# Pneumatic forklift sumo robot

**Who and why**
- A robotics fitter is equipping one school club's contest room. The club wants a robot that gets its forks under an opponent, lifts one edge with air and pushes it out of the ring.
- Volume: 1 a year.

**Contest limits**
- Under 1 kg, ready to run.
- Starts inside a 150 x 150 mm square, any height; it may unfold afterwards.

**Performance**
- Lift one edge of a 1 kg opponent, taken as 0.5 kg, by at least 40 mm.
- Cover 1 m in 6 s.
- When shoving, run out of grip before the motors stall.
- Feel an opponent across 240 mm ahead, notice one at the forks, and see the ring's edge line.

**Duty**
- Bouts of 3 minutes, indoors, up to 30 °C.
- 3 hours at an average of 3 W from ordinary shop cells, 9 V.
- Working air pressure 2 bar.
- Every motor can be stopped by hand, whatever the program does.

**Must fit the club's toy-brick system**
- Stud pitch 8 mm; studs 4.8 across, 1.7 high; plate 3.2, brick 9.6.
- Pin holes 4.9, axis 5.8 above a brick's base; cross axles 4.7 across, ribs 1.84.
- 9 V gear motors (350 rpm, 0.06 N m stalled), leads with 2 x 2 stud plugs, and 4 x 2 mm air hose.

**Use and service**
- Pupils take it apart by hand and reuse its elements in other builds.
- Cells are changed without tools.
- A broken frame piece is replaced within a week, even when no dealer stocks it.

**Cost**
- Parts and outside work: €1,500.

**Maker**
- A small prototype workshop with a mill, lathe, laser cutter, several kinds of 3D printer and an electronics bench; outside suppliers cover sheet metal, castings, mouldings, circuit boards and brick-system stock.

The designer's answer:

## What the ring asks of the robot

I design for 964 g, or 9.5 N. The opponent's edge adds 4.9 N, so the tyres can carry 14.4 N. With a friction coefficient of 1, each side must deliver 7.2 N before it slips. On a 56 mm tyre that is 7.2 x 0.028 = 0.20 N m.

The load sits 24 mm ahead of the forks' heel, 75 mm ahead of the front axle. It takes 4.9 x 75 / 64 = 5.7 N off the rear axle, about all that this axle carries. So the front wheels must be driven too.

## Choices that shape the layout

| Question | Chosen | Rejected, and why |
|---|---|---|
| Driven wheels | Four, skid-steered | Rear pair only: it loses its grip as soon as the forks lift |
| Reduction | 8 to 40 teeth, 5:1, 0.30 N m a side | 8 to 24, 3:1: 0.18 N m, which stalls before 0.20 |
| Lift | Cylinder on a swinging arm | Cylinder straight under the forks: its 28 mm stroke misses 40 mm |
| Forks | Hung on links, thrown over the roof at the start | Fixed forks: 211 mm long |
| Valve drive | Motor with slipping clutch | End switches: the three inputs are taken |
| Frame | Resin prints | Moulds: one robot at €1,500 can't pay for a tool. Stock bricks: a broken piece may be unobtainable within the week. Filament: its usual scatter of 0.1 mm or more swamps a 0.06 mm stud fit |

## Wheels and gears

The wheels stand 64 mm apart along the robot. A 24-tooth idler between the two 40-tooth gears drives both wheels of a side the same way. Wheel speed is 350 / 5 = 70 rpm, or 0.205 m/s unloaded.

Each half-axle runs dry through two rails. The tyre's middle is 23.6 mm outside the outer rail. With all the weight and push on the front pair, each wheel takes 7.2 N both upward and forward, together 10.2 N. Bending is 10.2 x 23.6 = 240 N mm. On the cross section's 6.9 mm³ that is 35 MPa, about half of acetal's yield strength. The bending reverses at every turn, and between gear and hub the drive's torque adds to it, so the axle's fatigue has to be worked out before release.

Six long pins in each hub stand 1.9 mm beyond the tyre and keep an opponent off it.

## Getting 50 mm of lift from 28 mm of stroke

The cylinder's 13 mm bore gives 133 mm² x 0.2 MPa = 26.5 N. It pushes an axle between two horns on the arm, which swings 55 degrees. The carriage hangs from the arm on two short links, and its back slides over the chassis's front edge. The tines rise and tilt nose-up by about 36 degrees. At the tine's root the lift is about 50 mm; the tips reach about 79 mm.

| Axis | Needs | Has |
|---|---|---|
| Wheels, each side | 0.20 N m | 0.30 N m stalled, before gear losses |
| Lift arm | 4.9 N x 75 mm = 0.37 N m | 26.5 N x 30 mm = 0.80 N m down; x 24.4 mm = 0.65 N m up |
| Pump crank | 4.9 N x 5.7 mm = 0.028 N m | 0.06 N m stalled |
| Valve lever | Stock valve, to be measured | About 0.09 N m |

The arm's need treats the load as fixed to it. Rubbing at the chassis edge comes on top and must be tested.

## Air without a program

The two drive motors and the valve motor fill the controller's three outputs. The pump therefore has its own motor, 9 V block and switch. A small cylinder works against four rubber bands and turns a reversing switch to its dead zone at about 2 bar. That setting is an estimate until tested.

The valve's clutch slips at about 0.037 N m when the lever is home. The wave spring is squeezed from 4.4 to 2.2 mm at 5.5 N/mm, which gives 12 N.

Everything that holds air is bought, because its seals and walls are made for air; their ratings are still to be checked.

## Senses, cells and wiring

Two soft rods on pivots reach about 280 mm across. Each lets a touch switch go when hit. The carriage presses two more switches, and a light sensor looks down at the floor. The light sensor has an input to itself, because a pressed fork on it would hide the edge line.

The fork switches share the right whisker's input. That whisker's lead has a 10 kΩ resistor spliced into it, equal to the input's pull-up. At rest the input reads 5 V x 10 / (10 + 10) = 2.5 V; it goes to 5 V when the whisker is hit and to about 0 V when a fork is pressed.

The cells must give 3 W x 3 h = 9 Wh, or 1 Ah at 9 V. A 0.55 Ah block is too small, so the controller takes six AA cells. Its red key toggles a latch in the supply, so it cuts the three motors whatever the program does.

The whiskers' leads pass under the deck beams in notches of the cover; the other leads have slack for opening it. Both uprights and the right-hand pillar guide hoses through their pin holes.

## How each family is made

| Pieces | Material | Process and what it asks |
|---|---|---|
| Beams, plates, bricks, tines | resin | Printed studs up; supports only under the lower rim, tubes and pegs |
| Smooth beams, links, horns | resin | Printed flat, for round holes; horn and arm reamed together |
| Large gears, clutch, hubs | resin | Printed flat or on a hidden face; no draft |
| Controller and battery cases | resin | Printed on rim or foot; catches and lips built in |
| Contact studs | brass C260 | Turned and tinned |
| Controller board | FR4 | Etched and soldered |
| Axles, pins, pinions | acetal | Bought |
| Bushes, connectors, tank | ABS | Bought |
| Hose tee with relief valve | brass | Bought |
| Tyres | natural rubber | Bought |
| Motors, cylinders, pump, valve, sensors | various | Bought units |

Printed studs are 4.86 mm in 4.8 mm sockets. Cross holes are 0.08 mm under the axle at their waist. Grip depends on exposure, so a test piece is tried on stock studs, pins and axles first.

## Building and opening it

1. Pin the light sensor to the first rail and tie the four rails with plates; add axles, gears, fork switches and drive motors.
2. Build the bumper, the cylinder, the lift arm, and the whisker switches with their holders.
3. Set the closed controller on the chassis and plug in its leads.
4. Add the deck, air module, battery box and tank.
5. Pin on the cage, then fit carriage, whiskers, wheels and hoses.

For new AA cells, pull two deck pins, the whiskers' outer plugs and the cylinder's hoses. The upper works then tip back with the cover. The 9 V block is slower: the uprights are unpinned and the tank comes off.

## Check against the brief

| Target | Verdict |
|---|---|
| One a year | Met; no piece needs a mould or die |
| Under 1 kg | To be tested: 964 g by design, 4 g of it for the relief valve, but the prints and hoses may bring it to 1 kg or over, and the missing feelers add to it. It must be weighed complete, and prints thinned if it is over |
| 150 mm square | Met as drawn, but only with the lift arm raised: 143.8 wide, and 74.9 + 73.3 = 148.2 long from the fork buttons to the left whisker's tip. Both rods are trimmed for this; untrimmed, the left one would make it about 152. The feelers to come must fold inside the square too |
| 0.5 kg by 40 mm | About 50 mm by geometry; force to be tested |
| 1 m in 6 s | 4.9 s unloaded; to be tested on the ring |
| Slip before stall | To be tested: 0.30 against 0.20 N m at a friction coefficient of 1, but gear losses and sagging cells eat into that. Even without losses the margin is gone at 9 x 0.20 / 0.30 = 6 V, so the voltage at which cells are changed must be set from the test |
| Feel across 240 mm | Missed in part: about 280 mm wide, but the left rod rides 59 to 68 mm above the floor, and the right one is still about 53 mm up at 120 mm from the middle, so both pass over a lower opponent. Each must get soft feelers that hang lower. One that folds back between the tyres stands only about 85 mm from the middle when out, so another must fold down behind the rear tyre. Their length, weight and fixing have to be worked out, and tried on the lowest opponent |
| Notice forks and edge | To be tested on the ring: the edge line has its own input, and 0, 2.5 and 5 V tell a pressed fork from the right whisker. A pressed fork hides that whisker, but the opponent is then at the forks already |
| 3 min at 30 °C | To be tested: a stalled motor gains 3.2 W x 180 s / (42 g x 0.65 J/gK) = 21 K, so 51 °C; the resin softens at about 55 °C. That holds for a motor that starts cool: a pause between bouts must be worked out, or the motors' neighbours printed in a resin that softens later |
| 3 h at 3 W, 9 V | To be tested; the pump's small block is the likelier limit, so the pump's current and running time have to be set against its 0.55 Ah |
| 2 bar | To be tested at the limiter |
| Stop by hand | Met with two buttons: the red key, and the battery box's switch for the pump |
| Brick-system fit | To be tested with the test piece |
| Apart by hand, elements reusable | To be tested; elements join by studs, pins and axles, but their grip depends on the prints |
| Cells without tools | To be tested; pins, plugs, hoses and cover all pull off by hand if the prints grip as planned |
| Frame piece within a week | To be tested; it prints from file |
| €1,500 | Not shown: prints, board and bought units have to be priced. Printing without tools and stock fasteners serve it |

One more weak spot stays open. Standing still with a full load, the robot about balances on its front axle and may nod onto the light sensor's case. Either weight must move toward the rear, or the fitter must agree to the nod; I have no answer yet.

Another has its guard in the model. If the limiter stuck and nothing else let air out, the pump would run on until its motor stalled, at 0.06 N m / 5.7 mm / 24.6 mm² = 0.43 MPa, or about 4.3 bar. A hose should slide off only by about 7 bar, and that is untested. So the hose tee carries a bought relief valve, which opens at 3 bar, about 1 bar above the limiter's setting, and blows out to the right. Before release, the makers' ratings of all the air parts must be checked: the weakest has to stand more than 3 bar, or the valve must be set lower.

The whiskers' feelers aren't in the model yet.

design.py (build123d, millimetres) builds the pieces and their assembly, and ends with product, the parts list, where each made piece names the folder of its shop programs. Its other words: bodies: what moves as one, the first standing still; joins: how the copies of a body hold; joints: a tree, each at 0 in the pose drawn; stops: copies that meet at the end of a range; loops: pins that close a linkage; couples: gears, screws, belts and cables; followers: pushed along until they touch; rolls: how it runs on the floor; springs: their two ends; cables: drawn only; order: each copy with the way it comes from, and how far; show: about six seconds of the product at work; along: threaded on before the wire is fixed; yearly: how many are made in a year; spec: the ratings, loads, sizes and flows of such a product; drives: what moves each axis; tools: tool points with their payload; tolerances: datums, sizes and fits that matter, by piece. Part 1 of 3:

FILE: design.py
"""LEGO pneumatic forklift sumo robot: x forward, y to its left, z up, origin on the floor under the idler gears."""

from collections import defaultdict
from functools import cache
from math import acos, asin, atan2, cos, degrees, hypot, radians, sin, tan

from build123d import *


# Bought from the system's stock are the fasteners (pins, axles, bushes, connectors), the pinions, all rubber and soft parts, the motors, the sensors and, but for the hose tee, all that holds air.

# ---- The brick system's standard faces: stud, tube, pin hole and cross axle
PITCH = 8.0
PLATE = 3.2
BRICK = 3 * PLATE
PLAY = 0.1  # off every outer face
STUD_D, STUD_H, STUD_BORE = 4.86, 1.7, 3.0
EASE = 0.3  # the lead-in of studs, pins and axle ribs
SOCKET, SOCKET_H = 4.8, 2.0  # the room that grips a stud
ROOF = PLATE - SOCKET_H
TUBE_D, TUBE_BORE = PITCH * 2**0.5 - SOCKET, 4.6
HOLE_D, HOLE_Z = 4.9, 5.8
CBORE_D, CBORE_H, LEAD_IN = 6.1, 0.9, 0.2  # for the collar and the barbs of a stock pin
HOLE_BOSS_D = 6.7
WIDE = PITCH - 2 * PLAY  # one module
ARM_W = 7.4
BEND = degrees(atan2(4, 3))  # bent beams follow the 3-4-5 triangle
AXLE_D, AXLE_RIB = 4.7, 1.84
AXLE_END = 0.4  # short of its module
CROSS_GRIP, CROSS_TAPER = 0.08, 0.5  # a cross hole is this much under its axle at its waist, and opens toward both mouths by so many degrees
PIN_D, PIN_BORE, PIN_SLIT, PIN_SLIT_L = 4.94, 3.1, 1.4, 6.5  # slit over the whole land of its hole
BARB, BARB_L, BARB_RAMP = 0.3, 0.8, 1.0  # on both halves of a split end; it springs out in the far counterbore, and its back slopes 30 degrees
STOP_PIN_D, STOP_PIN_BAND, STOP_PIN_SLIT_L, STOP_PIN_WINDOW = 4.8, 3.0, 7.6, 6.2  # it grips only where it is slit, and pulls out with 20 N
COLLAR_D, COLLAR_H, END_COLLAR = 5.5, 1.4, (-0.75, -0.35)
BUSH_WAIST, BUSH_FLANGE, BUSH_SLOT = 6.4, 1.2, (4.6, 1.0)
RAIL_OUT, RAIL_H = 3.0, 1.4
NIPPLE_D, NIPPLE_BORE, NIPPLE_L = 3.2, 1.4, 5.0  # for 4 x 2 hose

# ---- Gears
MODULE, PRESSURE_ANGLE, BACKLASH = 1.0, 20, 0.24
ADDENDUM, DEDENDUM, FACE = 0.8, 1.15, 3.7
PINION_ADDENDUM, GEAR_HUB_D = 1.0, 9.0  # the longer tooth stays in mesh with the axles 0.3 too far apart
PINION, IDLER, WHEEL_GEAR = 8, 24, 40
GEAR_RING_D, GEAR_RIM_BORE, GEAR_RIB = 6.9, 33.6, 1.4  # the rings round a gear's holes, and the rim and ribs of the large gear's lattice

# ---- Clutch gear: a steel wave spring presses the ring's web on the hub's flange with 12 N, and it slips at 0.037 N m
CLUTCH_BOSS_D, CLUTCH_FLANGE_D, CLUTCH_JOURNAL_D, CLUTCH_STUB_D = 20.4, 17.0, 9.0, 8.0
CLUTCH_FLANGE, CLUTCH_WEB, CLUTCH_GAP = 1.3, 1.4, 0.2
CLUTCH_SPRING_D, CLUTCH_SPRING_BORE, CLUTCH_SPRING_L = 16.0, 12.0, 2.2  # as fitted; it is 4.4 long when free
CLIP_D, CLIP_T, CLIP_TEETH = 15.4, 0.3, 6
CLUTCH_FACE = WIDE / 2 - CLUTCH_FLANGE
CLIP_Z = CLUTCH_FACE - CLUTCH_WEB - CLUTCH_SPRING_L

# ---- Wheels
TYRE_D, TYRE_W, TYRE_WALL = 56.0, 29.0, 2.1
TREAD, TREAD_BLOCKS, BEAD_GRIP = 1.4, 18, 0.7  # the beads are stretched 5% on the rim
RIM_D, RIM_W, RIM_WALL = 30.0, 27.0, 1.4
RIM_BAND_D, RIM_BAND_W = 32.4, 19.0
RIM_WELL_D, RIM_RIB = 29.2, 0.8  # a well between two ribs that keep the beads apart; a bead slides up its 45 degree flanks
HUB_OFFSET = 3.5  # the web lies this far inboard of the tyre's middle
HUB_BOSS_D, HUB_NOSE, GUARD_PINS = 23.8, 18.0, 6

# ---- Tines and whiskers
TINE_L, TINE_ROOT, TINE_TIP, TINE_NOSE = 8 * PITCH, 6.4, 3.4, 7.0
WHISKER_D = 3.2
WHISKER_SET = {  # the curve that each soft rod has taken, about 100 long once trimmed for the starting square: along its holder, to the left, and up
    "right": [(25, 3, -1), (50, 5, -6), (75, 4, -16), (96, 0.5, -32)],
    "left": [(25, -2, 0), (51, -6, -1), (76, -8, -4), (97, -6.5, -9)],
}

# ---- Air tank
TANK_D, TANK_WALL, TANK_HALF = 32.0, 2.0, 32.0
TANK_DOME_R, TANK_KNUCKLE_R = 21.0, 7.0  # each dome blends into the barrel
TANK_FOOT, TANK_PORT = 18.6, 12.8  # below the axis
NICHE_AT, NICHE_W = 19.0, 6.4  # the nipples' roots, from the middle; each nipple stands free in a niche of its dome

# ---- Controller, 12 x 8 studs
CASE_L, CASE_W, CASE_WALL = 12 * PITCH - 2 * PLAY, 8 * PITCH - 2 * PLAY, 2.0
BASE_H, SKIRT, FLOOR_Z, LIP_H = 18.2, 1.8, 3.4, 2.0
COVER_H, COVER_SIDE, COVER_TOP_W = 4 * BRICK - BASE_H, 15.8, 52.0
SIDE_HOLES, SIDE_HOLE_Z, PAD = (-16, 24), 10.0, WIDE - CBORE_H - CASE_WALL
PORTS = [(x, y) for x in (-16, 32) for y in (16, 0, -16)]  # outputs A, B, C; inputs 1, 2, 3
PORT_PINS = [(x + k * PITCH / 2, y + k * PITCH / 2) for x, y in PORTS for k in (-1, 1)]
PORT_PIN_D, PORT_PIN_L = 1.2, 13.0
CONTACT_SHANK = 2.4  # contact studs are turned from brass
PORT_BOSS_D, PORT_BOSS_H, PORT_GRIP, PORT_HOLE = 4.6, 2.4, 0.03, 1.5  # their knurled shanks are pressed into the cover, and their tails float in the board until soldered
LEAD_WAY_X, LEAD_WAY_W, LEAD_WAY_H = 5.0, 4.2, 1.7  # a notch in each shoulder lets a lead pass under a beam
CATCH_W, CATCH_Z, CATCH_H, CATCH_BARB, LIP_GAP = 8.0, 4.3, 6.4, 0.6, 0.15  # a tongue at each end of the base
KEYS, KEY_D, KEY_FLOAT = [(x, y) for y in (-18, 18) for x in (-1, 11)], 6.0, 0.3
KEY_COLOURS = ("green", "grey", "red", "black")
DISPLAY_AT, DISPLAY = (5, 0), (14.0, 24.0, 2.6)
DISPLAY_PINS, DISPLAY_PIN_D, DISPLAY_PIN_L = [(11, (k - 1.5) * 2.54) for k in range(4)], 0.7, 8.2
DISPLAY_Z, DISPLAY_FEET = COVER_H - DISPLAY[2] - 0.3, [(-1.2, -6.1), (-1.2, 6.1)]
WINDOW_W, WINDOW_Z, WINDOW_TOP = 48.0, 9.0, 6.0  # the dark window wraps the front edge, from this height to this far back
WINDOW_WALL, WINDOW_SUNK, WINDOW_LAP = 1.8, 0.2, 1.4  # it is cemented on a cheek at each side
BOARD_L, BOARD_W, BOARD_T, BOARD_Z = 88.0, 46.0, 1.6, 10.4
BOARD_SCREWS, SCREW_HOLE = [(x, y) for x in (-34, 20) for y in (-17, 17)], 2.4
KEY_SWITCH_H, BATTERY_PLUG = 3.1, (-39, -1)
CELL_D, CELL_L, CELL_PITCH, CELLS = 14.3, 50.3, 15.0, 6  # IEC LR6
CELL_Z = FLOOR_Z + CELL_D / 2 + 0.4
CELL_X = [(k - (CELLS - 1) / 2) * CELL_PITCH for k in range(CELLS)]
CONTACT_T, CONTACT_H, CONTACT_Y, CONTACT_W = 1.2, 13.0, 28.4, 10.0
LEAF_T, LEAF_W, LEAF_FOLD, LEAF_TRAVEL = 0.25, 6.0, 1.1, 1.0  # a folded leaf presses with 6 N at 620 MPa, and with 3 N on the shortest cell
CONTACTS = [(-37.5, -1, 1), (-15, -1, 2), (15, -1, 2), (37.5, -1, 1), (-30, 1, 2), (0, 1, 2), (30, 1, 2)]  # x, end, cells

# ---- Pump battery box, 4 x 8 studs
BOX_L, BOX_W, BOX_H, BOX_WALL = 8 * PITCH - 2 * PLAY, 4 * PITCH - 2 * PLAY, 2 * BRICK, 1.3
BLOCK = (48.5, 26.5, 17.5)  # IEC 6LR61
BLOCK_X = -5.2
BOX_PINS, RIVET_D, RIVET_H = [(28, 12), (20, 4)], 3.6, 1.0
BOX_PIN_L = STUD_H + BOX_WALL + RIVET_H
BOX_SWITCH, BOX_SWITCH_D, BOX_SWITCH_L, BOX_BUSH = (8, BOX_H / 2), 5.0, 5.5, 4.4  # in the end wall
BOX_TAG, FUSE_D, FUSE_PITCH, FUSE_L = 2.5, 7.6, 5.1, 11.0

# ---- Bought units
MOTOR_W, MOTOR_STEP, MOTOR_H, MOTOR_AXIS = 4 * PITCH - 2 * PLAY, 7 * PLATE, 9 * PLATE, 12.2
BUTTON_D, BUTTON_OUT, BUTTON_TRAVEL = 4.4, 3.0, 1.2
LIFT_BARREL_D, LIFT_BARREL, LIFT_CAP, LIFT_STROKE, LIFT_ROD_D = 15.0, 35.0, 6.0, 28.0, 4.0
CAP_W, CAP_BLOCK, CAP_TONGUE = 15.4, 13.5, (12.0, 8.0, 1.0)  # the cap's flat-sided block reaches this far behind the rod; its tongue on the barrel: long, wide, proud
SMALL_D, SMALL_ROD_D = 7.6, 2.0
LIMITER_BARREL, LIMITER_CAP, PUMP_BARREL = 24.0, 4.0, 36.0
VALVE_H, VALVE_AXIS, VALVE_THROW = 7 * PLATE, 12.2, 26
VALVE_PORTS = [(-1, 16.8), (5, 12.2), (-1, 7.6)]  # foot of the cylinder, supply, top of the cylinder
SWITCH_AXIS, SWITCH_DRUM_D = 8.0, 15.0
BAND_CORD, BAND_SEAT_D = 1.0, 5.8
HOSE_D, CORE_D, WIRE_D, LEAD_Z = 4.0, 1.5, 1.1, 4.1  # a lead's two cores leave every plug at this height

UP = (Align.CENTER, Align.CENTER, Align.MIN)
ALONG_X, ALONG_Y = Rot(0, 90, 0), Rot(-90, 0, 0)


def polar(length, angle):
    return Vector(length * cos(radians(angle)), length * sin(radians(angle)))


# ======================================================================== shared features


def prism(outline, low, high):
    """An outline swept along z from low to high."""
    with BuildPart() as solid:
        extrude(Pos(0, 0, low) * outline, amount=high - low, dir=(0, 0, 1))
    return solid.part


def turned(points, axis=Axis.Z):
    """A solid of revolution from (radius, height) points, about z or about x."""
    with BuildPart() as solid:
        with BuildSketch(Plane.XZ):
            Polygon(*(points if axis == Axis.Z else [(h, r) for r, h in points]), align=None)
        revolve(axis=axis)
    return solid.part


def cross(span, rib):
    with BuildSketch() as section:
        Rectangle(span, rib)
        Rectangle(rib, span)
        Circle(span / 2, mode=Mode.INTERSECT)
    return section.sketch


@cache
def cross_socket(depth):
    """One end of a cross hole: tight at z = 0, opening to its mouth at z = depth."""
    ease = 2 * depth * tan(radians(CROSS_TAPER)) - CROSS_GRIP
    with BuildPart() as socket:
        extrude(Pos(0, 0, depth) * cross(AXLE_D + ease, AXLE_RIB + ease), amount=depth, dir=(0, 0, -1), taper=CROSS_TAPER)
    return socket.part


@cache
def cross_hole(low=PITCH / 2, high=PITCH / 2):
    return cross_socket(high) + Rot(180, 0, 0) * cross_socket(low)


def hole_mouth():
    """(radius, depth) from a face into a pin hole: a counterbore and a lead-in."""
    return [(0, -PLAY), (CBORE_D / 2, -PLAY), (CBORE_D / 2, CBORE_H), (HOLE_D / 2 + LEAD_IN / 2, CBORE_H), (HOLE_D / 2, CBORE_H + LEAD_IN)]


@cache
def pin_hole(length=WIDE):
    """A pin hole along z, with a counterbore at each end."""
    half = [(r, length / 2 - depth) for r, depth in hole_mouth()]
    return turned([(r, -z) for r, z in half] + half[::-1])


def blind_pin_hole():
    """From its mouth at z = 0 up into the piece."""
    return turned([*hole_mouth(), (HOLE_D / 2, PITCH), (0, PITCH)])


def post(d, height):
    """A round post or bore, standing on z = 0."""
    return Solid.make_cylinder(d / 2, height)


def rectangle(length, width, radius=0):
    with BuildSketch() as outline:
        RectangleRounded(length, width, radius) if radius else Rectangle(length, width)
    return outline.sketch


def studs(nx, ny, z, hollow=False):
    r, bore = STUD_D / 2, STUD_BORE / 2 if hollow else 0
    stud = turned([(bore, z), (r, z), (r, z + STUD_H - EASE), (r - EASE, z + STUD_H), (bore, z + STUD_H)])
    with BuildPart() as row:
        with GridLocations(PITCH, PITCH, nx, ny):
            add(stud)
    return row.part


def sockets(nx, ny):
    """Plain stud sockets under a bought unit."""
    with BuildPart() as holes:
        with GridLocations(PITCH, PITCH, nx, ny):
            Cylinder(SOCKET / 2, SOCKET_H, align=UP)
    return holes.part


def underside(nx, ny, depth):
    """The room under a studded piece: studs are gripped between its walls and its tubes or pegs."""
    peg = TUBE_D if ny > 1 else PITCH - SOCKET
    with BuildPart() as room:
        add(prism(rectangle((nx - 1) * PITCH + SOCKET, (ny - 1) * PITCH + SOCKET), 0, depth))
        if nx > 1:
            with GridLocations(PITCH, PITCH, nx - 1, max(ny - 1, 1)):
                Cylinder(peg / 2, depth, align=UP, mode=Mode.SUBTRACT)
                if ny > 1:
                    Cylinder(TUBE_BORE / 2, depth, align=UP)
    return room.part


def shell(nx, ny, height, hollow_studs=False):
    """A brick or plate, nx studs long and ny wide, standing on z = 0."""
    with BuildPart() as piece:
        add(prism(rectangle(nx * PITCH - 2 * PLAY, ny * PITCH - 2 * PLAY), 0, height))
        add(underside(nx, ny, height - ROOF), mode=Mode.SUBTRACT)
        add(studs(nx, ny, height, hollow_studs))
    return piece.part


def beam_holes(n):
    return [(i - (n - 2) / 2) * PITCH for i in range(n - 1)] or [0]


def hole_bosses(places):
    """Walls round the side holes of a studded piece, carried up to its roof."""
    with BuildPart() as bosses:
        with BuildSketch(Plane.XZ):
            with Locations(*[(x, HOLE_Z) for x in places]):
                Circle(HOLE_BOSS_D / 2)
                Rectangle(HOLE_BOSS_D, BRICK - HOLE_Z - ROOF / 2, align=(Align.CENTER, Align.MIN))
        extrude(amount=SOCKET / 2 + 0.2, both=True)
    return bosses.part


def beam(n, hole=None):
    """A studded beam with holes along y."""
    with BuildPart() as piece:
        add(shell(n, 1, BRICK, hollow_studs=True))
        add(hole_bosses(beam_holes(n)))
        with Locations(*[Pos(x, 0, HOLE_Z) * ALONG_Y for x in beam_holes(n)]):
            add(hole or pin_hole(), mode=Mode.SUBTRACT)
    return piece.part


def liftarm(legs, crosses=(), thick=WIDE, slotted=None):
    """A smooth beam in the xy plane, from the origin along legs of (modules, direction). crosses: which holes take an axle."""
    holes, gaps, slots, bars = [Pos(0, 0)], [], [], []
    for k, (count, angle) in enumerate(legs):
        start, turn = holes[-1].position, Rot(0, 0, angle)
        middle = Pos(start + polar(count * PITCH / 2, angle)) * turn
        bars.append((middle, count * PITCH))
        if k == slotted:
            slots.append((middle, (count - 2) * PITCH))
            holes.append(Pos(start + polar(count * PITCH, angle)) * turn)
        else:
            gaps += [Pos(start + polar((i + 0.5) * PITCH, angle)) * turn for i in range(count)]
            holes += [Pos(start + polar((i + 1) * PITCH, angle)) * turn for i in range(count)]
    keyed = [holes[i] for i in crosses]
    with BuildSketch() as outline:
        for middle, length in bars:
            with Locations(middle):
                SlotCenterToCenter(length, ARM_W)
    with BuildSketch() as dimple:
        Rectangle(3.0, 5.0)
        with GridLocations(PITCH, 0, 2, 1):
            Circle(ARM_W / 2, mode=Mode.SUBTRACT)
    with BuildPart() as piece:
        add(prism(outline.sketch, -thick / 2, thick / 2))
        with Locations(*[h for h in holes if h not in keyed]):
            add(pin_hole(thick), mode=Mode.SUBTRACT)
        for hole in keyed:
            add(hole * cross_hole(), mode=Mode.SUBTRACT)
        for middle, length in slots:
            with BuildSketch(mode=Mode.PRIVATE) as slot:
                SlotCenterToCenter(length, HOLE_D)
            add(middle * prism(slot.sketch, -thick / 2, thick / 2), mode=Mode.SUBTRACT)
        if thick == WIDE:
            with Locations(*[gap * Rot(over, 0, 0) * Pos(0, 0, -thick / 2) for gap in gaps for over in (0, 180)]):
                add(prism(dimple.sketch, 0, CBORE_H), mode=Mode.SUBTRACT)
    return piece.part


def axle_bar(x0, x1):
    """Cross section along x, with a lead-in on the tips and flanks of its ribs at each end."""
    r = AXLE_D / 2
    with BuildPart() as bar:
        extrude(Plane.YZ.offset(x0) * cross(AXLE_D + 2, AXLE_RIB), amount=x1 - x0)
        chamfer(bar.faces().filter_by(Axis.X).edges().filter_by(GeomType.LINE), EASE)
        add(turned([(0, x0), (r - 0.4, x0), (r, x0 + 0.4), (r, x1 - 0.4), (r - 0.4, x1), (0, x1)], Axis.X), mode=Mode.INTERSECT)
    return bar.part


def axle(n):
    return axle_bar(AXLE_END - n * PITCH / 2, n * PITCH / 2 - AXLE_END)


def bore_along_x(d, x0, x1):
    return turned([(0, x0), (d / 2, x0), (d / 2, x1), (0, x1)], Axis.X)


def slit(end, length=PIN_SLIT_L):
    return Pos(end, 0, 0) * Solid.make_box(2 * length, PIN_SLIT, 2 * PIN_D, Plane((-length, -PIN_SLIT / 2, -PIN_D)))


def barbs(end):
    """Two crescents at a pin's end, ramped both ways so that a hand can pull it out again."""
    r, way = PIN_D / 2, 1 if end > 0 else -1
    section = [(0, BARB_RAMP), (r - BARB, BARB_RAMP), (r, BARB_L - BARB), (r, 0.4), (r - 0.4, 0), (0, 0)]
    ridge = turned([(radius, end - way * depth) for radius, depth in section], Axis.X)
    return Pos(0, BARB) * ridge + Pos(0, -BARB) * ridge


def pin(x0, x1, collar=None, d=PIN_D, ends=("barbed", "barbed")):
    """A hollow pin along x, with a collar that lies in the counterbores. Each end is barbed, split or solid."""
    r = d / 2
    ring = [(r, collar[0]), (COLLAR_D / 2, collar[0]), (COLLAR_D / 2, collar[1]), (r, collar[1])] if collar else []
    with BuildPart() as piece:
        add(turned([(0, x0), (r - EASE, x0), (r, x0 + EASE), *ring, (r, x1 - EASE), (r - EASE, x1), (0, x1)], Axis.X))
        for end, kind in zip((x0, x1), ends):
            if kind == "barbed":
                add(barbs(end))
            if kind != "solid":
                add(bore_along_x(PIN_BORE, end, x1 - 1.8 if "solid" in ends else (x0 + x1) / 2), mode=Mode.SUBTRACT)
                add(slit(end) if kind == "barbed" else slit(end, 2.5), mode=Mode.SUBTRACT)
    return piece.part


def spool(x0, x1, waist=BUSH_WAIST, flange=BUSH_FLANGE):
    r, w = ARM_W / 2, waist / 2
    return turned([(0, x0), (r, x0), (r, x0 + flange), (w, x0 + flange), (w, x1 - flange), (r, x1 - flange), (r, x1), (0, x1)], Axis.X)


def window(x, length, width):
    """A slot across a pin or bush, along z, that lets its walls spring."""
    return Solid.make_box(length, width, PITCH, Plane((x - length / 2, -width / 2, -PITCH / 2)))


def gear_outline(teeth):
    """Involute teeth, one of them on +x; the flanks run straight below the base circle, radially but for the pinion's, which narrow toward the root."""
    pitch_r = MODULE * teeth / 2
    base, tip, root = pitch_r * cos(radians(PRESSURE_ANGLE)), pitch_r + (PINION_ADDENDUM if teeth == PINION else ADDENDUM), pitch_r - DEDENDUM
    start = max(base, root)

    def half(r):
        involute = lambda a: degrees(tan(a) - a)
        return 90 / teeth - degrees(BACKLASH / 4 / pitch_r) + involute(radians(PRESSURE_ANGLE)) - involute(acos(base / r))

    foot = half(start) * (0.8 if teeth == PINION else 1)
    with BuildSketch() as outline:
        with BuildLine():
            for k in range(teeth):
                a = 360 * k / teeth
                for side in (-1, 1):
                    ThreePointArc(*[polar(r, a + side * half(r)) for r in (start, (start + tip) / 2, tip)])
                    if root < start:
                        Line(polar(root, a + side * foot), polar(start, a + side * half(start)))
                Line(polar(tip, a - half(tip)), polar(tip, a + half(tip)))
                Line(polar(root, a + foot), polar(root, a + 360 / teeth - foot))
        make_face()
    return outline.sketch


def disc(d):
    with BuildSketch() as outline:
        Circle(d / 2)
    return outline.sketch


def gear(web, holes, cross_holes=()):
    """A toothed web with a ring round each hole. The rings are lower than the hub, for a pin's collar and barbs."""
    with BuildSketch() as rings:
        with Locations(*holes, *cross_holes):
            Circle(GEAR_RING_D / 2)
    with BuildPart() as piece:
        extrude(web, amount=FACE / 2, both=True)
        add(prism(rings.sketch, CBORE_H - WIDE / 2, WIDE / 2 - CBORE_H))
        add(prism(disc(GEAR_HUB_D), -WIDE / 2, WIDE / 2))
        with Locations((0, 0), *cross_holes):
            add(cross_hole(), mode=Mode.SUBTRACT)
        with Locations(*holes):
            add(pin_hole(), mode=Mode.SUBTRACT)
    return piece.part


def connector(ends):
    """A pin hole along z with an axle socket toward each of ends (1 or -1 along x)."""
    sleeve, mouth = 3.4, 1.5 * PITCH - PLAY
    with BuildPart() as piece:
        add(prism(disc(ARM_W), -WIDE / 2, WIDE / 2))
        for end in ends:
            add(Rot(0, 90 * end, 0) * turned([(0, 0), (sleeve, 0), (sleeve, mouth - BUSH_FLANGE), (ARM_W / 2, mouth - BUSH_FLANGE), (ARM_W / 2, mouth), (0, mouth)]))
            add(Rot(0, 90 * end, 0) * Pos(0, 0, PITCH / 2) * cross_socket(PITCH), mode=Mode.SUBTRACT)
        add(pin_hole(), mode=Mode.SUBTRACT)
    return piece.part


def cross_block(reach, upright_holes):
    """Holes along z from the origin, and an axle hole along y at x = reach."""
    with BuildSketch() as plan:
        with Locations((reach, 0)):
            SlotCenterToCenter(2 * reach, WIDE)
    with BuildPart() as piece:
        add(prism(plan.sketch, -WIDE / 2, WIDE / 2))
        with BuildSketch(Plane.XZ):
            with Locations((reach / 2 - PITCH / 2, 0)):
                SlotCenterToCenter(reach + PITCH, WIDE - 2 * PLAY)
        extrude(amount=PITCH, both=True, mode=Mode.INTERSECT)
        add(Pos(reach, 0) * ALONG_Y * cross_hole(), mode=Mode.SUBTRACT)
        for k, hole in enumerate(upright_holes):
            add(Pos(k * PITCH, 0) * hole, mode=Mode.SUBTRACT)
    return piece.part


# ======================================================================== plates, bricks and studded beams


def make_plate_1x1():
    return shell(1, 1, PLATE)


def make_plate_1x2():
    return shell(2, 1, PLATE)


def make_plate_1x3():
    return shell(3, 1, PLATE)


def make_plate_1x4():
    return shell(4, 1, PLATE)


def make_plate_1x6():
    return shell(6, 1, PLATE)


def make_plate_1x8():
    return shell(8, 1, PLATE)


def make_plate_2x2():
    return shell(2, 2, PLATE)


def make_plate_2x3():
    return shell(3, 2, PLATE)


def make_plate_2x4():
    return shell(4, 2, PLATE)


def make_plate_2x8():
    return shell(8, 2, PLATE)


def make_brick_1x1():
    return shell(1, 1, BRICK)


def make_brick_1x2():
    return shell(2, 1, BRICK)


def make_brick_1x4():
    return shell(4, 1, BRICK)


def make_beam_1():
    return beam(1)


def make_beam_2():
    return beam(2)


def make_beam_4():
    return beam(4)


def make_beam_6():
    return beam(6)


def make_beam_8():
    return beam(8)


def make_beam_10():
    return beam(10)


def make_beam_14():
    return beam(14)


def make_beam_16():
    return beam(16)


def make_holed_plate_2x8():
    with BuildPart() as piece:
        add(shell(8, 2, PLATE))
        with GridLocations(PITCH, PITCH, 7, 1):
            Cylinder(TUBE_BORE / 2, PLATE, align=UP, mode=Mode.SUBTRACT)
    return piece.part


def make_rail_plate():
    """Its rail slides into a slot in the motor's side."""
    with BuildPart() as piece:
        add(shell(2, 1, PLATE))
        with Locations((0, WIDE / 2 + RAIL_OUT / 2 - 0.25, 0)):
            Box(2 * PITCH - 1, RAIL_OUT + 0.5, RAIL_H, align=UP)
    return piece.part


def make_round_plate():
    neck = 6.6
    with BuildPart() as piece:
        add(turned([(0, 0), (neck / 2, 0), (neck / 2, STUD_H), (WIDE / 2, STUD_H), (WIDE / 2, PLATE), (0, PLATE)]))
        add(post(SOCKET, SOCKET_H), mode=Mode.SUBTRACT)
        add(studs(1, 1, PLATE))
    return piece.part


def make_column():
    """A smooth tube two modules long, with a socket at its foot and a stud on its top."""
    with BuildPart() as piece:
        add(post(ARM_W, 2 * PITCH))
        add(post(SOCKET, 2 * PITCH - ROOF), mode=Mode.SUBTRACT)
        add(studs(1, 1, 2 * PITCH))
    return piece.part


def make_axle_beam_2():
    return beam(2, cross_hole())


def make_tine():
    """A 1 x 2 beam with a hollow, tapering blade along +x."""
    tip, half = TINE_L - PITCH - PLAY, WIDE / 2
    fall = (TINE_ROOT - TINE_TIP) / (tip - PITCH)
    with BuildSketch() as plan:
        Polygon((PLAY - PITCH, -half), (tip - TINE_NOSE, -half), (tip, -2.2), (tip, 2.2), (tip - TINE_NOSE, half), (PLAY - PITCH, half), align=None)
    with BuildPart() as piece:
        add(prism(plan.sketch, 0, BRICK))
        with BuildSketch(Plane.XZ):
            Polygon((PITCH - PLAY, BRICK), (PITCH - PLAY, TINE_ROOT), (tip, TINE_TIP), (tip, BRICK), align=None)
        extrude(amount=PITCH, both=True, mode=Mode.SUBTRACT)
        add(underside(2, 1, BRICK - ROOF), mode=Mode.SUBTRACT)
        add(hole_bosses([0]))
        add(Pos(0, 0, HOLE_Z) * ALONG_Y * pin_hole(), mode=Mode.SUBTRACT)
        add(studs(2, 1, BRICK, hollow=True))
        with BuildPart(mode=Mode.SUBTRACT):
            add(Pos((tip - TINE_NOSE + PITCH) / 2, 0) * prism(rectangle(tip - TINE_NOSE - PITCH, SOCKET), 0, BRICK))
            with BuildSketch(Plane.XZ):
                Polygon((0, 0), (tip, 0), (tip, TINE_TIP - 1.5), (0, TINE_ROOT - 1.5 + fall * PITCH), align=None)
            extrude(amount=PITCH, both=True, mode=Mode.INTERSECT)
    return piece.part


# ======================================================================== smooth beams


def make_hanger_link():
    return liftarm([(2, 0)], crosses=[0])


def make_liftarm_7():
    return liftarm([(6, 0)])


def make_liftarm_15():
    return liftarm([(14, 0)])


def make_thin_liftarm_5():
    return liftarm([(4, 0)], thick=WIDE / 2)


def make_lift_post():
    return liftarm([(4, 0), (2, 90)])


# The two holes at which a horn is pinned to its bent beam, in each of them
ARM_PINS = [(5 * PITCH + k * PITCH * cos(radians(BEND)), k * PITCH * sin(radians(BEND))) for k in (1, 2)]
HORN_PINS = [(3 * PITCH, k * PITCH) for k in (1, 0)]


def make_bent_beam_4x6():
    return liftarm([(5, 0), (3, BEND)], crosses=[0])


def make_lift_horn():
    return liftarm([(3, 0), (1, 90)], crosses=[0])


def make_carriage_beam():
    return liftarm([(6, 0), (2, BEND)], crosses=[0, -1])


def make_limiter_arm():
    return liftarm([(3, 0), (3, BEND)], crosses=[0, -1])


def make_cage_pillar():
    return liftarm([(6, 0), (2 * 2**0.5, 45), (2, 90)], crosses=[0, -1], slotted=1)


def make_valve_arm():
    """A thin arm of four holes, with a boss at its far end."""
    thin, reach = WIDE / 4, 3 * PITCH
    with BuildSketch() as outline:
        with Locations((reach / 2, 0)):
            SlotCenterToCenter(reach, ARM_W)
    with BuildPart() as piece:
        extrude(outline.sketch, amount=thin, both=True)
        add(Pos(reach, 0, thin) * post(ARM_W, WIDE / 2))
        with Locations((PITCH, 0), (2 * PITCH, 0)):
            add(pin_hole(2 * thin), mode=Mode.SUBTRACT)
        with Locations((0, 0), (reach, 0)):
            add(cross_hole(thin, 3 * thin), mode=Mode.SUBTRACT)
    return piece.part


# ======================================================================== stock axles, pins, bushes and connectors (all along x), and the whiskers


def make_axle_3():
    return axle(3)


def make_axle_4():
    return axle(4)


def make_axle_5():
    return axle(5)


def make_axle_6():
    return axle(6)


def make_axle_8():
    return axle(8)


def make_pin():
    return pin(PLAY - PITCH, PITCH - PLAY, (-COLLAR_H / 2, COLLAR_H / 2))


def make_long_pin():
    return pin(PLAY - PITCH, 2 * PITCH - PLAY, (-COLLAR_H / 2, COLLAR_H / 2))


def make_short_pin():
    """It passes a thin beam, and snaps into the beam behind."""
    top = PITCH / 2 - PLAY
    with BuildPart() as piece:
        add(pin(PLAY - PITCH, top, ends=("barbed", "split")))
        add(turned([(2, top - BARB_L), (COLLAR_D / 2, top - BARB_L), (COLLAR_D / 2, top), (2, top)], Axis.X))
        add(slit(top, 2.5), mode=Mode.SUBTRACT)
    return piece.part


def make_stud_pin():
    """A pin toward -x, and a stud toward +x."""
    with BuildPart() as piece:
        add(pin(PLAY - PITCH, 0, END_COLLAR, ends=("barbed", "solid")))
        add(Pos(-0.5, 0) * ALONG_X * post(STUD_D, STUD_H + 0.5))
    return piece.part


def axle_pin(d, end, collar=END_COLLAR):
    """A pin toward -x, and an axle toward +x."""
    with BuildPart() as piece:
        add(pin(PLAY - PITCH, 0, collar, d, (end, "solid")))
        add(axle_bar(-1, PITCH - PLAY))
    return piece.part


def make_axle_pin():
    return axle_pin(PIN_D, "barbed")


def make_foot_pin():
    # An axle pin without its collar, so that it is pushed in after the cage is on
    return axle_pin(PIN_D, "barbed", None)


def make_hinge_pin():
    """It turns freely in its hole, and its collar keeps it from walking out."""
    return axle_pin(AXLE_D + 0.02, "split")


def make_pivot_pin():
    """Its head lies in a counterbore at -x; it turns in one piece, and its split end grips the next and snaps into it."""
    foot, free, grip = PLAY - PITCH, AXLE_D / 2 + 0.01, PIN_D / 2
    with BuildPart() as piece:
        add(turned([(0, foot), (COLLAR_D / 2, foot), (COLLAR_D / 2, foot + 0.8), (free, foot + 0.8), (free, 0.4), (grip, 0.8), (grip, -foot - 0.3), (grip - 0.3, -foot), (0, -foot)], Axis.X))
        add(barbs(-foot))
        add(bore_along_x(PIN_BORE, -foot, foot + 1.2), mode=Mode.SUBTRACT)
        add(slit(-foot), mode=Mode.SUBTRACT)
    return piece.part


def make_stop_pin():
    """A pin of two modules toward -x, with a bush for a head. It is loose in its holes but for a springy band in each."""
    tip, free, grip, half = PLAY - 2 * PITCH, STOP_PIN_D / 2, PIN_D / 2, STOP_PIN_BAND / 2
    near, far = -PITCH / 2, -1.5 * PITCH
    with BuildPart() as piece:
        add(turned([(0, tip), (grip - EASE, tip), (grip, tip + EASE), (grip, far + half), (free, far + half + EASE), (free, near - half - EASE), (grip, near - half), (grip, near + half), (free, near + half + EASE), (free, 1), (0, 1)], Axis.X))
        add(barbs(tip))
        add(spool(PLAY, PITCH - PLAY))
        add(bore_along_x(PIN_BORE, tip, -0.4), mode=Mode.SUBTRACT)
        add(Pos(1.5, 0) * ALONG_X * cross_socket(PITCH - 1.5), mode=Mode.SUBTRACT)
        add(slit(tip, STOP_PIN_SLIT_L), mode=Mode.SUBTRACT)
        add(window(near, STOP_PIN_WINDOW, PIN_SLIT), mode=Mode.SUBTRACT)
        add(window(PITCH / 2, *BUSH_SLOT), mode=Mode.SUBTRACT)
    return piece.part


def make_bush():
    with BuildPart() as piece:
        add(spool(-WIDE / 2, WIDE / 2))
        add(ALONG_X * cross_hole(), mode=Mode.SUBTRACT)
        add(window(0, *BUSH_SLOT), mode=Mode.SUBTRACT)
    return piece.part


def make_half_bush():
    half = PITCH / 4 - PLAY
    with BuildPart() as piece:
        add(spool(-half, half, BAND_SEAT_D, 0.9))
        add(ALONG_X * cross_hole(), mode=Mode.SUBTRACT)
    return piece.part


def make_end_connector():
    return connector([1])


def make_straight_connector():
    return connector([1, -1])


def make_whisker_block():
    return cross_block(PITCH, [pin_hole()])


def make_whisker_bracket():
    return cross_block(2 * PITCH, [pin_hole(), pin_hole()])


def whisker(curve):
    """An axle end toward -x, and a soft rod through the points of curve."""
    with BuildPart() as piece:
        with BuildLine() as path:
            Spline((0, 0, 0), *curve, tangents=[(1, 0, 0), Vector(curve[-1]) * 3 - Vector(curve[-2]) * 4 + Vector(curve[-3])])
        with BuildSketch(Plane.YZ):
            Circle(WHISKER_D / 2)
        sweep(path=path.line)
        fillet(piece.faces().filter_by(GeomType.PLANE).sort_by(Axis.X)[-1].edges(), 1.0)
        add(axle_bar(AXLE_END - PITCH, 0.4))
    return piece.part


def make_whisker_right():
    return whisker(WHISKER_SET["right"])


def make_whisker_left():
    return whisker(WHISKER_SET["left"])


# ======================================================================== gears and wheels (all about z)

GEAR_HOLES = [(x * PITCH / 2, y * PITCH / 2) for x in (-1, 1) for y in (-1, 1)]
OUTER_HOLES = [(x * i, y * j) for x, y in GEAR_HOLES for i, j in ((3, 1), (1, 3))]
CROSS_HOLES = [(PITCH, 0), (0, PITCH), (-PITCH, 0), (0, -PITCH)]


def make_gear_8():
    with BuildPart() as piece:
        extrude(gear_outline(PINION), amount=WIDE / 2, both=True)
        add(cross_hole(), mode=Mode.SUBTRACT)
    return piece.part


def make_gear_24():
    return gear(gear_outline(IDLER), GEAR_HOLES)


def make_gear_40():
    """An open lattice: twelve pin holes and four cross holes in rings, tied to the toothed rim by ribs along the grid and the diagonals."""
    span = GEAR_RIM_BORE + GEAR_RIB
    with BuildSketch() as web:
        add(gear_outline(WHEEL_GEAR))
        Circle(GEAR_RIM_BORE / 2, mode=Mode.SUBTRACT)
        with PolarLocations(PITCH / 2, 4):
            Rectangle(GEAR_RIB, span - GEAR_RIB / 2)
        for angle in (45, -45):
            Rectangle(span, GEAR_RIB, rotation=angle)
    return gear(web.sketch, GEAR_HOLES + OUTER_HOLES, CROSS_HOLES)


def make_clutch_ring():
    """It turns on its hub; the hub's flange lies in one recess, and the spring in the other."""
    face, seat = WIDE / 2 - CLUTCH_GAP, CLUTCH_FACE - CLUTCH_WEB
    with BuildPart() as piece:
        extrude(gear_outline(IDLER), amount=FACE / 2, both=True)
        add(prism(disc(CLUTCH_BOSS_D), -face, face))
        add(Pos(0, 0, face) * Rot(180, 0, 0) * post(CLUTCH_FLANGE_D + 2 * CLUTCH_GAP, face - CLUTCH_FACE), mode=Mode.SUBTRACT)
        add(Pos(0, 0, -face) * post(CLUTCH_SPRING_D + 3 * CLUTCH_GAP, face + seat), mode=Mode.SUBTRACT)
        Cylinder((CLUTCH_JOURNAL_D + CLUTCH_GAP) / 2, WIDE, mode=Mode.SUBTRACT)
    return piece.part


def make_clutch_hub():
    """A flange for the ring's web, a journal for its bore, and a stub on which the clip is pushed up to the shoulder."""
    flange, journal, stub, end = CLUTCH_FLANGE_D / 2, CLUTCH_JOURNAL_D / 2, CLUTCH_STUB_D / 2, WIDE / 2
    with BuildPart() as piece:
        add(turned([(0, -end), (stub - EASE, -end), (stub, EASE - end), (stub, CLIP_Z), (journal - EASE, CLIP_Z), (journal, CLIP_Z + EASE), (journal, CLUTCH_FACE), (flange, CLUTCH_FACE), (flange, end), (0, end)]))
        add(Pos(0, 0, CLUTCH_FACE) * cross_hole(end + CLUTCH_FACE, CLUTCH_FLANGE), mode=Mode.SUBTRACT)
    return piece.part


def make_hub():
    """The web lies on z = 0, and +z is outboard."""
    r, band, web = RIM_D / 2, RIM_BAND_D / 2, 0.8
    low, high = HUB_OFFSET - RIM_W / 2, HUB_OFFSET + RIM_W / 2
    band_low, band_high = HUB_OFFSET - RIM_BAND_W / 2, HUB_OFFSET + RIM_BAND_W / 2
    bore, well = r - RIM_WALL, RIM_WELL_D / 2
    mouth = RIM_BAND_W / 2 - RIM_RIB
    bed = mouth - (band - well)
    with BuildPart() as piece:
        add(turned([(0, -web), (bore, -web), (bore, low), (r, low), (r, band_low), (band, band_low), (band, band_high), (r, band_high), (r, high), (bore, high), (bore, web), (0, web)]))
        add(Pos(0, 0, HUB_OFFSET) * turned([(band, -mouth), (band, mouth), (well, bed), (well, -bed)]), mode=Mode.SUBTRACT)
        add(prism(disc(HUB_BOSS_D), -WIDE / 2, WIDE / 2))
        add(post(ARM_W, HUB_NOSE))
        add(cross_hole(PITCH / 2, HUB_NOSE), mode=Mode.SUBTRACT)
        with PolarLocations(PITCH, GUARD_PINS):
            add(pin_hole(), mode=Mode.SUBTRACT)
    return piece.part


def make_tyre():
    """A hollow balloon tyre with six rows of staggered blocks."""
    bead, waist = RIM_D / 2 - BEAD_GRIP, 19.5

    def wall(angle, depth):
        """A point of the section, depth under the tread: a full ellipse from sidewall over crown to sidewall."""
        full = lambda v: abs(v) ** 0.8 * (1 if v > 0 else -1)
        return waist + (TYRE_D / 2 - waist - depth) * full(cos(radians(angle))), (TYRE_W / 2 - depth) * full(sin(radians(angle)))

    def arch(depth, a0=-90, a1=90):
        return [wall(a0 + (a1 - a0) * k / 12, depth) for k in range(13)]

    with BuildPart() as piece:
        with BuildSketch(Plane.XZ):
            with BuildLine():
                inside = TREAD + TYRE_WALL
                for depth, seat in ((0, RIM_W / 2 - 0.4), (inside, RIM_BAND_W / 2 + PLAY)):
                    Spline((bead, -seat), *arch(depth)[1:-1], (bead, seat))
                for k in (-1, 1):
                    Line((bead, k * (RIM_W / 2 - 0.4)), (bead, k * (RIM_BAND_W / 2 + PLAY)))
            make_face()
        revolve(axis=Axis.Z)
        rows = (-76, -49, -19, 0, 19, 49, 76)
        for k, (a0, a1) in enumerate(zip(rows, rows[1:])):
            with BuildPart(mode=Mode.PRIVATE) as groove:
                with BuildSketch(Plane.XZ):
                    with BuildLine():
                        ThreePointArc(*arch(TREAD, a0, a1)[::6])
                        Polyline(wall(a0, TREAD), *arch(-1, a0, a1)[::6], wall(a1, TREAD))
                    make_face()
                revolve(axis=Axis.Z, revolution_arc=0.45 * 360 / TREAD_BLOCKS)
            with PolarLocations(0, TREAD_BLOCKS, start_angle=k % 2 * 180 / TREAD_BLOCKS):
                add(groove.part, mode=Mode.SUBTRACT)
    return piece.part


# ======================================================================== air tank and tee, both bought


def make_air_tank():
    """Air tank 75974, along z: a smooth barrel with two domes; its foot and its nipples lie toward -y."""

    def vessel(wall):
        r, dome, knuckle = TANK_D / 2 - wall, TANK_DOME_R - wall, TANK_KNUCKLE_R - wall
        centre = Vector(0, TANK_HALF - PLAY - TANK_DOME_R)
        turn = degrees(acos((r - knuckle) / (dome - knuckle)))
        shoulder = (centre + polar(dome - knuckle, turn)).Y
        with BuildPart() as solid:
            with BuildSketch(Plane.XZ):
                with BuildLine():
                    Polyline(centre + polar(dome, 90), (0, 0), (r, 0), (r, shoulder))
                    CenterArc((r - knuckle, shoulder), knuckle, 0, turn)
                    CenterArc(centre, dome, turn, 90 - turn)
                make_face()
            revolve(axis=Axis.Z)
        return solid.part

    def niche(wall):
        with BuildSketch() as outline:
            with Locations((0, -TANK_PORT - PITCH / 2)):
                SlotCenterToCenter(PITCH, NICHE_W + 2 * wall, rotation=90)
        return prism(outline.sketch, NICHE_AT - wall, TANK_HALF)

    port, end = Pos(0, -TANK_PORT, NICHE_AT), TANK_HALF - PLAY
    with BuildPart() as piece:
        add(vessel(0))
        add(Pos(0, 3 - TANK_FOOT) * prism(rectangle(2 * PITCH, 6), 0, 2 * PITCH))
        add(Pos(0, -TANK_FOOT) * ALONG_Y * underside(2, 4, SOCKET_H), mode=Mode.SUBTRACT)
        add(vessel(TANK_WALL) - niche(TANK_WALL), mode=Mode.SUBTRACT)
        add(niche(0), mode=Mode.SUBTRACT)
        add(port * turned([(0, 0), (NIPPLE_D / 2, 0), (NIPPLE_D / 2, NIPPLE_L - 0.5), (NIPPLE_D / 2 - EASE, NIPPLE_L), (0, NIPPLE_L)]))
        add(port * Pos(0, 0, -TANK_WALL) * post(NIPPLE_BORE, TANK_WALL + NIPPLE_L), mode=Mode.SUBTRACT)
        add(prism(disc(ARM_W), end - PITCH - TANK_WALL, end))
        add(Pos(0, 0, end - PITCH) * cross_socket(PITCH), mode=Mode.SUBTRACT)
        mirror(about=Plane.XY)
    return piece.part


TEE_LEGS, TEE_L = (0, 90, 180), 7.0
RELIEF_D, RELIEF_L = 7.0, 13.0


def make_hose_tee():
    """Its relief valve points toward -z."""
    r, cap = RELIEF_D / 2, 2 - RELIEF_L
    with BuildPart() as piece:
        Box(4.6, 4.6, 4.2)
        add(turned([(0, -RELIEF_L), (2.5, -RELIEF_L), (2.5, cap), (r, cap), (r, -3), (2, -3), (2, 0), (0, 0)]))
        for angle in TEE_LEGS:
            with Locations(Rot(0, 0, angle) * ALONG_X):
                Cylinder(NIPPLE_D / 2, TEE_L, align=UP)
        for angle in TEE_LEGS:
            add(Rot(0, 0, angle) * bore_along_x(NIPPLE_BORE, 0, TEE_L), mode=Mode.SUBTRACT)
        add(Pos(0, 0, -RELIEF_L / 2) * post(NIPPLE_BORE, RELIEF_L / 2), mode=Mode.SUBTRACT)
    return piece.part


# ======================================================================== controller and battery box


def contact_width(cells):
    return CONTACT_W + (cells - 1) * CELL_PITCH


def make_controller_base():
    """The battery tub, with stud sockets in its foot, a lip and two catches for the cover, saddles for the cells and pockets for their contacts."""
    inner, lip = (CASE_L - 2 * CASE_WALL, CASE_W - 2 * CASE_WALL), (CASE_L - CASE_WALL - LIP_GAP) / 2
    with BuildPart() as piece:
        add(prism(rectangle(CASE_L, CASE_W, 0.6), SKIRT, BASE_H))
        Box(CASE_L, 6 * PITCH - 2 * PLAY, SKIRT, align=UP)
        extrude(Pos(0, 0, BASE_H) * rectangle(2 * lip, CASE_W - CASE_WALL - LIP_GAP, 0.6), amount=LIP_H)
        add(prism(rectangle(*inner), FLOOR_Z, BASE_H + LIP_H), mode=Mode.SUBTRACT)
        with BuildPart(mode=Mode.PRIVATE) as catch:
            with BuildSketch(Plane.XZ):
                barb = [(lip, CATCH_Z), (lip + CATCH_BARB, CATCH_Z + CATCH_BARB), (lip + CATCH_BARB, CATCH_Z + CATCH_BARB + 0.2), (lip, CATCH_H)]
                Polygon((inner[0] / 2, LIP_H), (lip, LIP_H), *barb, (inner[0] / 2, CATCH_H), align=None)
            extrude(amount=CATCH_W / 2, both=True)
        with Locations(*[Pos(0, 0, BASE_H) * Rot(0, 0, turn) for turn in (0, 180)]):
            add(catch.part)
        add(underside(12, 6, SOCKET_H), mode=Mode.SUBTRACT)
        # cell saddles
        with BuildSketch(Plane.XZ, mode=Mode.PRIVATE) as saddle:
            with Locations((0, FLOOR_Z + 1.4)):
                Rectangle(inner[0], 2.8)
            with Locations((0, CELL_Z)):
                with GridLocations(CELL_PITCH, 0, CELLS, 1):
                    Circle(CELL_D / 2 + PLAY, mode=Mode.SUBTRACT)
        for y in (-14, 14):
            extrude(Pos(0, y) * saddle.sketch, amount=0.6, both=True)
        # contact pockets
        for end in (-1, 1):
            with Locations((0, end * (CONTACT_Y + 0.1), FLOOR_Z)):
                Box(inner[0], 3.4, 2.8, align=UP)
        for x, end, cells in CONTACTS:
            with Locations((x, end * CONTACT_Y, FLOOR_Z)):
                Box(contact_width(cells) + 0.3, CONTACT_T - 0.3, 2.8, align=UP, mode=Mode.SUBTRACT)
    return piece.part


def cover_side_hole(x, side):
    """A blind pin hole in the cover's side, along y."""
    return Pos(x, side * CASE_W / 2, SIDE_HOLE_Z) * Rot(90 * side, 0, 0) * blind_pin_hole()


def stud_seat():
    """A lead-in under z = 0 for a contact stud, which also clears the radius under its head."""
    return turned([(0, 0), (CONTACT_SHANK / 2 + EASE, 0), (0, -CONTACT_SHANK / 2 - EASE)])

def make_controller_cover():
    def hood(wall):
        with BuildPart() as solid:
            add(prism(rectangle(CASE_L - 2 * wall, CASE_W - 2 * wall, 0.6), 0, COVER_H - wall))
            with BuildSketch(Plane.YZ):
                side = [(CASE_W / 2, 0), (CASE_W / 2, COVER_SIDE - 1.2 * wall), (COVER_TOP_W / 2, COVER_H - 1.2 * wall), (COVER_TOP_W / 2 - 1, COVER_H)]
                Polygon(*side, *[(-y, z) for y, z in side[::-1]], align=None)
            extrude(amount=CASE_L, both=True, mode=Mode.INTERSECT)
        return solid.part

    ceiling, seat = COVER_H - CASE_WALL, BOARD_Z + BOARD_T
    with BuildPart() as piece:
        add(hood(0))
        with BuildPart(mode=Mode.SUBTRACT):
            add(hood(CASE_WALL))
            # hollow pads behind the side holes, for the barbs of the pins, and posts for the board
            with Locations(*[(x, side * (CASE_W / 2 - CASE_WALL), ceiling) for x in SIDE_HOLES for side in (-1, 1)]):
                add(prism(rectangle(PITCH, 2 * PAD), SIDE_HOLE_Z - PITCH / 2 - ceiling, 0), mode=Mode.SUBTRACT)
            with Locations(*[(x, side * (CASE_W / 2 - CASE_WALL - PAD / 2), SIDE_HOLE_Z - PITCH / 2) for x in SIDE_HOLES for side in (-1, 1)]):
                add(prism(rectangle(PITCH - 2.4, PAD - 2.4), 0, PITCH + 2))
            for x, y in BOARD_SCREWS:
                add(Pos(x, y, ceiling) * Rot(180, 0, 0) * post(5.0, ceiling - seat), mode=Mode.SUBTRACT)
                add(Pos(x, y, seat) * post(1.75, ceiling - seat))
            # bosses for the contact studs, and pads under the leads' notches
            with Locations(*[Pos(x, y, ceiling) * Rot(180, 0, 0) for x, y in PORT_PINS]):
                add(post(PORT_BOSS_D, PORT_BOSS_H), mode=Mode.SUBTRACT)
            with Locations(*[(LEAD_WAY_X, side * (COVER_TOP_W / 2 - 0.4), ceiling) for side in (-1, 1)]):
                add(prism(rectangle(LEAD_WAY_W + 2.4, PITCH), -1, 0), mode=Mode.SUBTRACT)
        extrude(rectangle(CASE_L - CASE_WALL + LIP_GAP, CASE_W - CASE_WALL + LIP_GAP, 0.6), amount=LIP_H + 2 * PLAY, mode=Mode.SUBTRACT)
        # pockets and windows for the base's catches
        add(prism(rectangle(CASE_L - CASE_WALL + LIP_GAP, CATCH_W + 0.6), LIP_H + 2 * PLAY, CATCH_H + 0.3), mode=Mode.SUBTRACT)
        with Locations((0, 0, CATCH_Z)):
            Box(CASE_L + 1, CATCH_W + 0.4, CATCH_H - CATCH_Z, align=UP, mode=Mode.SUBTRACT)
        # ribs that hold the cells down
        for side in (-1, 1):
            with BuildSketch(Plane.YZ, mode=Mode.PRIVATE) as rib:
                wall, edge = CASE_W / 2 - CASE_WALL, BOARD_W / 2 + 0.4
                outline = [(edge + 0.2, PLAY), (wall - 2.6, PLAY), (wall - 2.4, LIP_H + 0.4), (wall + 0.5, LIP_H + 0.4), (wall + 0.5, COVER_SIDE - 0.5), (COVER_TOP_W / 2, ceiling + 0.5), (edge, ceiling + 0.5)]
                Polygon(*[(side * y, z) for y, z in outline][::side], align=None)
            for x in (*CELL_X[:4], SIDE_HOLES[1] - 4.2, CELL_X[5]):
                extrude(Pos(x, 0) * rib.sketch, amount=0.6, both=True)
        for x in (-40, PORTS[0][0], PORTS[-1][0]):
            add(Pos(x, 0) * studs(2, 6, COVER_H))
        for x in SIDE_HOLES:
            for side in (-1, 1):
                add(cover_side_hole(x, side), mode=Mode.SUBTRACT)
        with Locations((CASE_L / 2, 0, WINDOW_Z)):
            Box(2 * WINDOW_TOP, WINDOW_W, COVER_H, align=UP, mode=Mode.SUBTRACT)
        # cheeks behind the window, and the leads' notches
        for side in (-1, 1):
            back, front, top = CASE_L / 2 - WINDOW_TOP, CASE_L / 2 - WINDOW_SUNK - WINDOW_WALL, COVER_H - WINDOW_WALL
            with Locations(((back + front) / 2, side * WINDOW_W / 2, top)):
                add(prism(rectangle(front - back, 2 * WINDOW_LAP), seat + 0.5 - top, 0))
            with BuildSketch(Plane.YZ.offset(LEAD_WAY_X)):
                notch = [(20.5, COVER_H), (23, COVER_H - LEAD_WAY_H), (CASE_W / 2, COVER_H - LEAD_WAY_H), (CASE_W / 2, COVER_H)]
                Polygon(*[(side * y, z) for y, z in notch][::side], align=None)
            extrude(amount=LEAD_WAY_W / 2, both=True, mode=Mode.SUBTRACT)
        with Locations(*[(x, y, COVER_H) for x, y in PORT_PINS]):
            Cylinder(STUD_D / 2 + PLAY, 2 * STUD_H, align=UP, mode=Mode.SUBTRACT)
            Cylinder((CONTACT_SHANK - PORT_GRIP) / 2, 2 * (CASE_WALL + PORT_BOSS_H), mode=Mode.SUBTRACT)
            add(stud_seat(), mode=Mode.SUBTRACT)
        with BuildSketch(Plane.XY.offset(ceiling - 0.5)):
            with Locations(*KEYS):
                Circle(KEY_D / 2 + 2 * PLAY)
            with Locations(DISPLAY_AT):
                Rectangle(DISPLAY[0] + 0.5, DISPLAY[1] + 0.5)
            with Locations((-28, 0)):  # sounder holes
                with GridLocations(0, 3, 1, 3):
                    Circle(0.8)
        extrude(amount=CASE_WALL + STUD_H + 1, mode=Mode.SUBTRACT)
    return piece.part


def make_key():
    # A rubber key: z = 0 is the top of its flange, which floats under the cover's ceiling, and its stem rests on a switch
    stem = BOARD_Z + BOARD_T + KEY_SWITCH_H - (COVER_H - CASE_WALL - KEY_FLOAT)
    return turned([(0, stem), (1.5, stem), (1.6, -1), (KEY_D / 2 + 1, -1), (KEY_D / 2 + 1, 0), (KEY_D / 2, 0), (KEY_D / 2, 2.9), (KEY_D / 2 - 0.5, 3.4), (0, 3.4)])


def make_infrared_window():
    """Its front lies on z = 0 and its top on y = 0."""
    wall, high, deep = WINDOW_WALL, COVER_H - WINDOW_Z, WINDOW_TOP - WINDOW_SUNK
    with BuildPart() as piece:
        with Locations((0, -high / 2)):
            Box(WINDOW_W, high, wall, align=UP)
        add(Pos(0, -wall / 2) * prism(rectangle(WINDOW_W, wall), 0, deep))
    return piece.part


def contact_stud(length, tail=()):
    """(radius, height) round a turned brass stud that stands on z = 0; tail: the points of its lower end."""
    r, shank = STUD_D / 2, CONTACT_SHANK / 2
    return [(0, 0), *(tail or [(shank, 0)]), (shank, length - STUD_H), (r, length - STUD_H), (r, length - EASE), (r - EASE, length), (0, length)]


PORT_SHOULDER = BOARD_Z + BOARD_T + 0.3 - (COVER_H + STUD_H - PORT_PIN_L)
PORT_TAIL = [(PORT_PIN_D / 2 - EASE, 0), (PORT_PIN_D / 2, EASE), (PORT_PIN_D / 2, PORT_SHOULDER), (CONTACT_SHANK / 2, PORT_SHOULDER + 1.1)]


def make_port_pin():
    # Its head is one of a port's studs and sits on the cover, which grips its knurled shank; its tail is soldered last
    return turned(contact_stud(PORT_PIN_L, PORT_TAIL))


def make_box_pin():
    # Its head is one of the box's studs, and its shank is riveted over under the top
    return turned(contact_stud(BOX_PIN_L, [(RIVET_D / 2, 0), (RIVET_D / 2, RIVET_H), (CONTACT_SHANK / 2, RIVET_H)]))


def make_controller_board():
    with BuildPart() as piece:
        with BuildSketch():
            RectangleRounded(BOARD_L, BOARD_W, 2)
            with Locations(*BOARD_SCREWS):
                Circle(SCREW_HOLE / 2, mode=Mode.SUBTRACT)
            with Locations(*PORT_PINS):
                Circle(PORT_HOLE / 2, mode=Mode.SUBTRACT)
            with Locations(*DISPLAY_PINS):
                Circle(DISPLAY_PIN_D / 2 + 0.1, mode=Mode.SUBTRACT)
        extrude(amount=BOARD_T)
    return piece.part


def make_battery_box():
    """A studded hood over the 9 V block, with holes for two contact studs in its top and for a switch in its end."""
    with BuildPart() as piece:
        add(prism(rectangle(BOX_L, BOX_W), 0, BOX_H))
        add(prism(rectangle(BOX_L - 2 * BOX_WALL, BOX_W - 2 * BOX_WALL), 0, BOX_H - BOX_WALL), mode=Mode.SUBTRACT)
        add(studs(8, 4, BOX_H))
        with Locations(*[(x, y, BOX_H) for x, y in BOX_PINS]):
            Cylinder(STUD_D / 2 + PLAY, 2 * STUD_H, align=UP, mode=Mode.SUBTRACT)
            Cylinder(CONTACT_SHANK / 2 + PLAY, 4 * BOX_WALL, mode=Mode.SUBTRACT)
            add(stud_seat(), mode=Mode.SUBTRACT)
        with Locations(Pos(BOX_L / 2, *BOX_SWITCH) * ALONG_X):
            Cylinder(BOX_SWITCH_D / 2 + 0.15, 4 * BOX_WALL, mode=Mode.SUBTRACT)
    return piece.part


def make_battery_floor():
    """A 4 x 8 plate with a lip for the hood and a fence for the block."""
    lip = (BOX_L - 2 * BOX_WALL + 0.06, BOX_W - 2 * BOX_WALL + 0.06)
    with BuildPart() as piece:
        add(prism(rectangle(BOX_L, BOX_W), 0, PLATE))
        add(underside(8, 4, SOCKET_H), mode=Mode.SUBTRACT)
        with BuildSketch(Plane.XY.offset(PLATE)):
            Rectangle(*lip)
            with Locations((BLOCK_X - 1, 0)):
                Rectangle(BLOCK[0] - 2 + 0.3, BLOCK[1] + 0.3, mode=Mode.SUBTRACT)
            with Locations((23.9, 0)):
                Rectangle(11.2, BLOCK[1] + 0.3, mode=Mode.SUBTRACT)
        extrude(amount=LIP_H)
    return piece.part
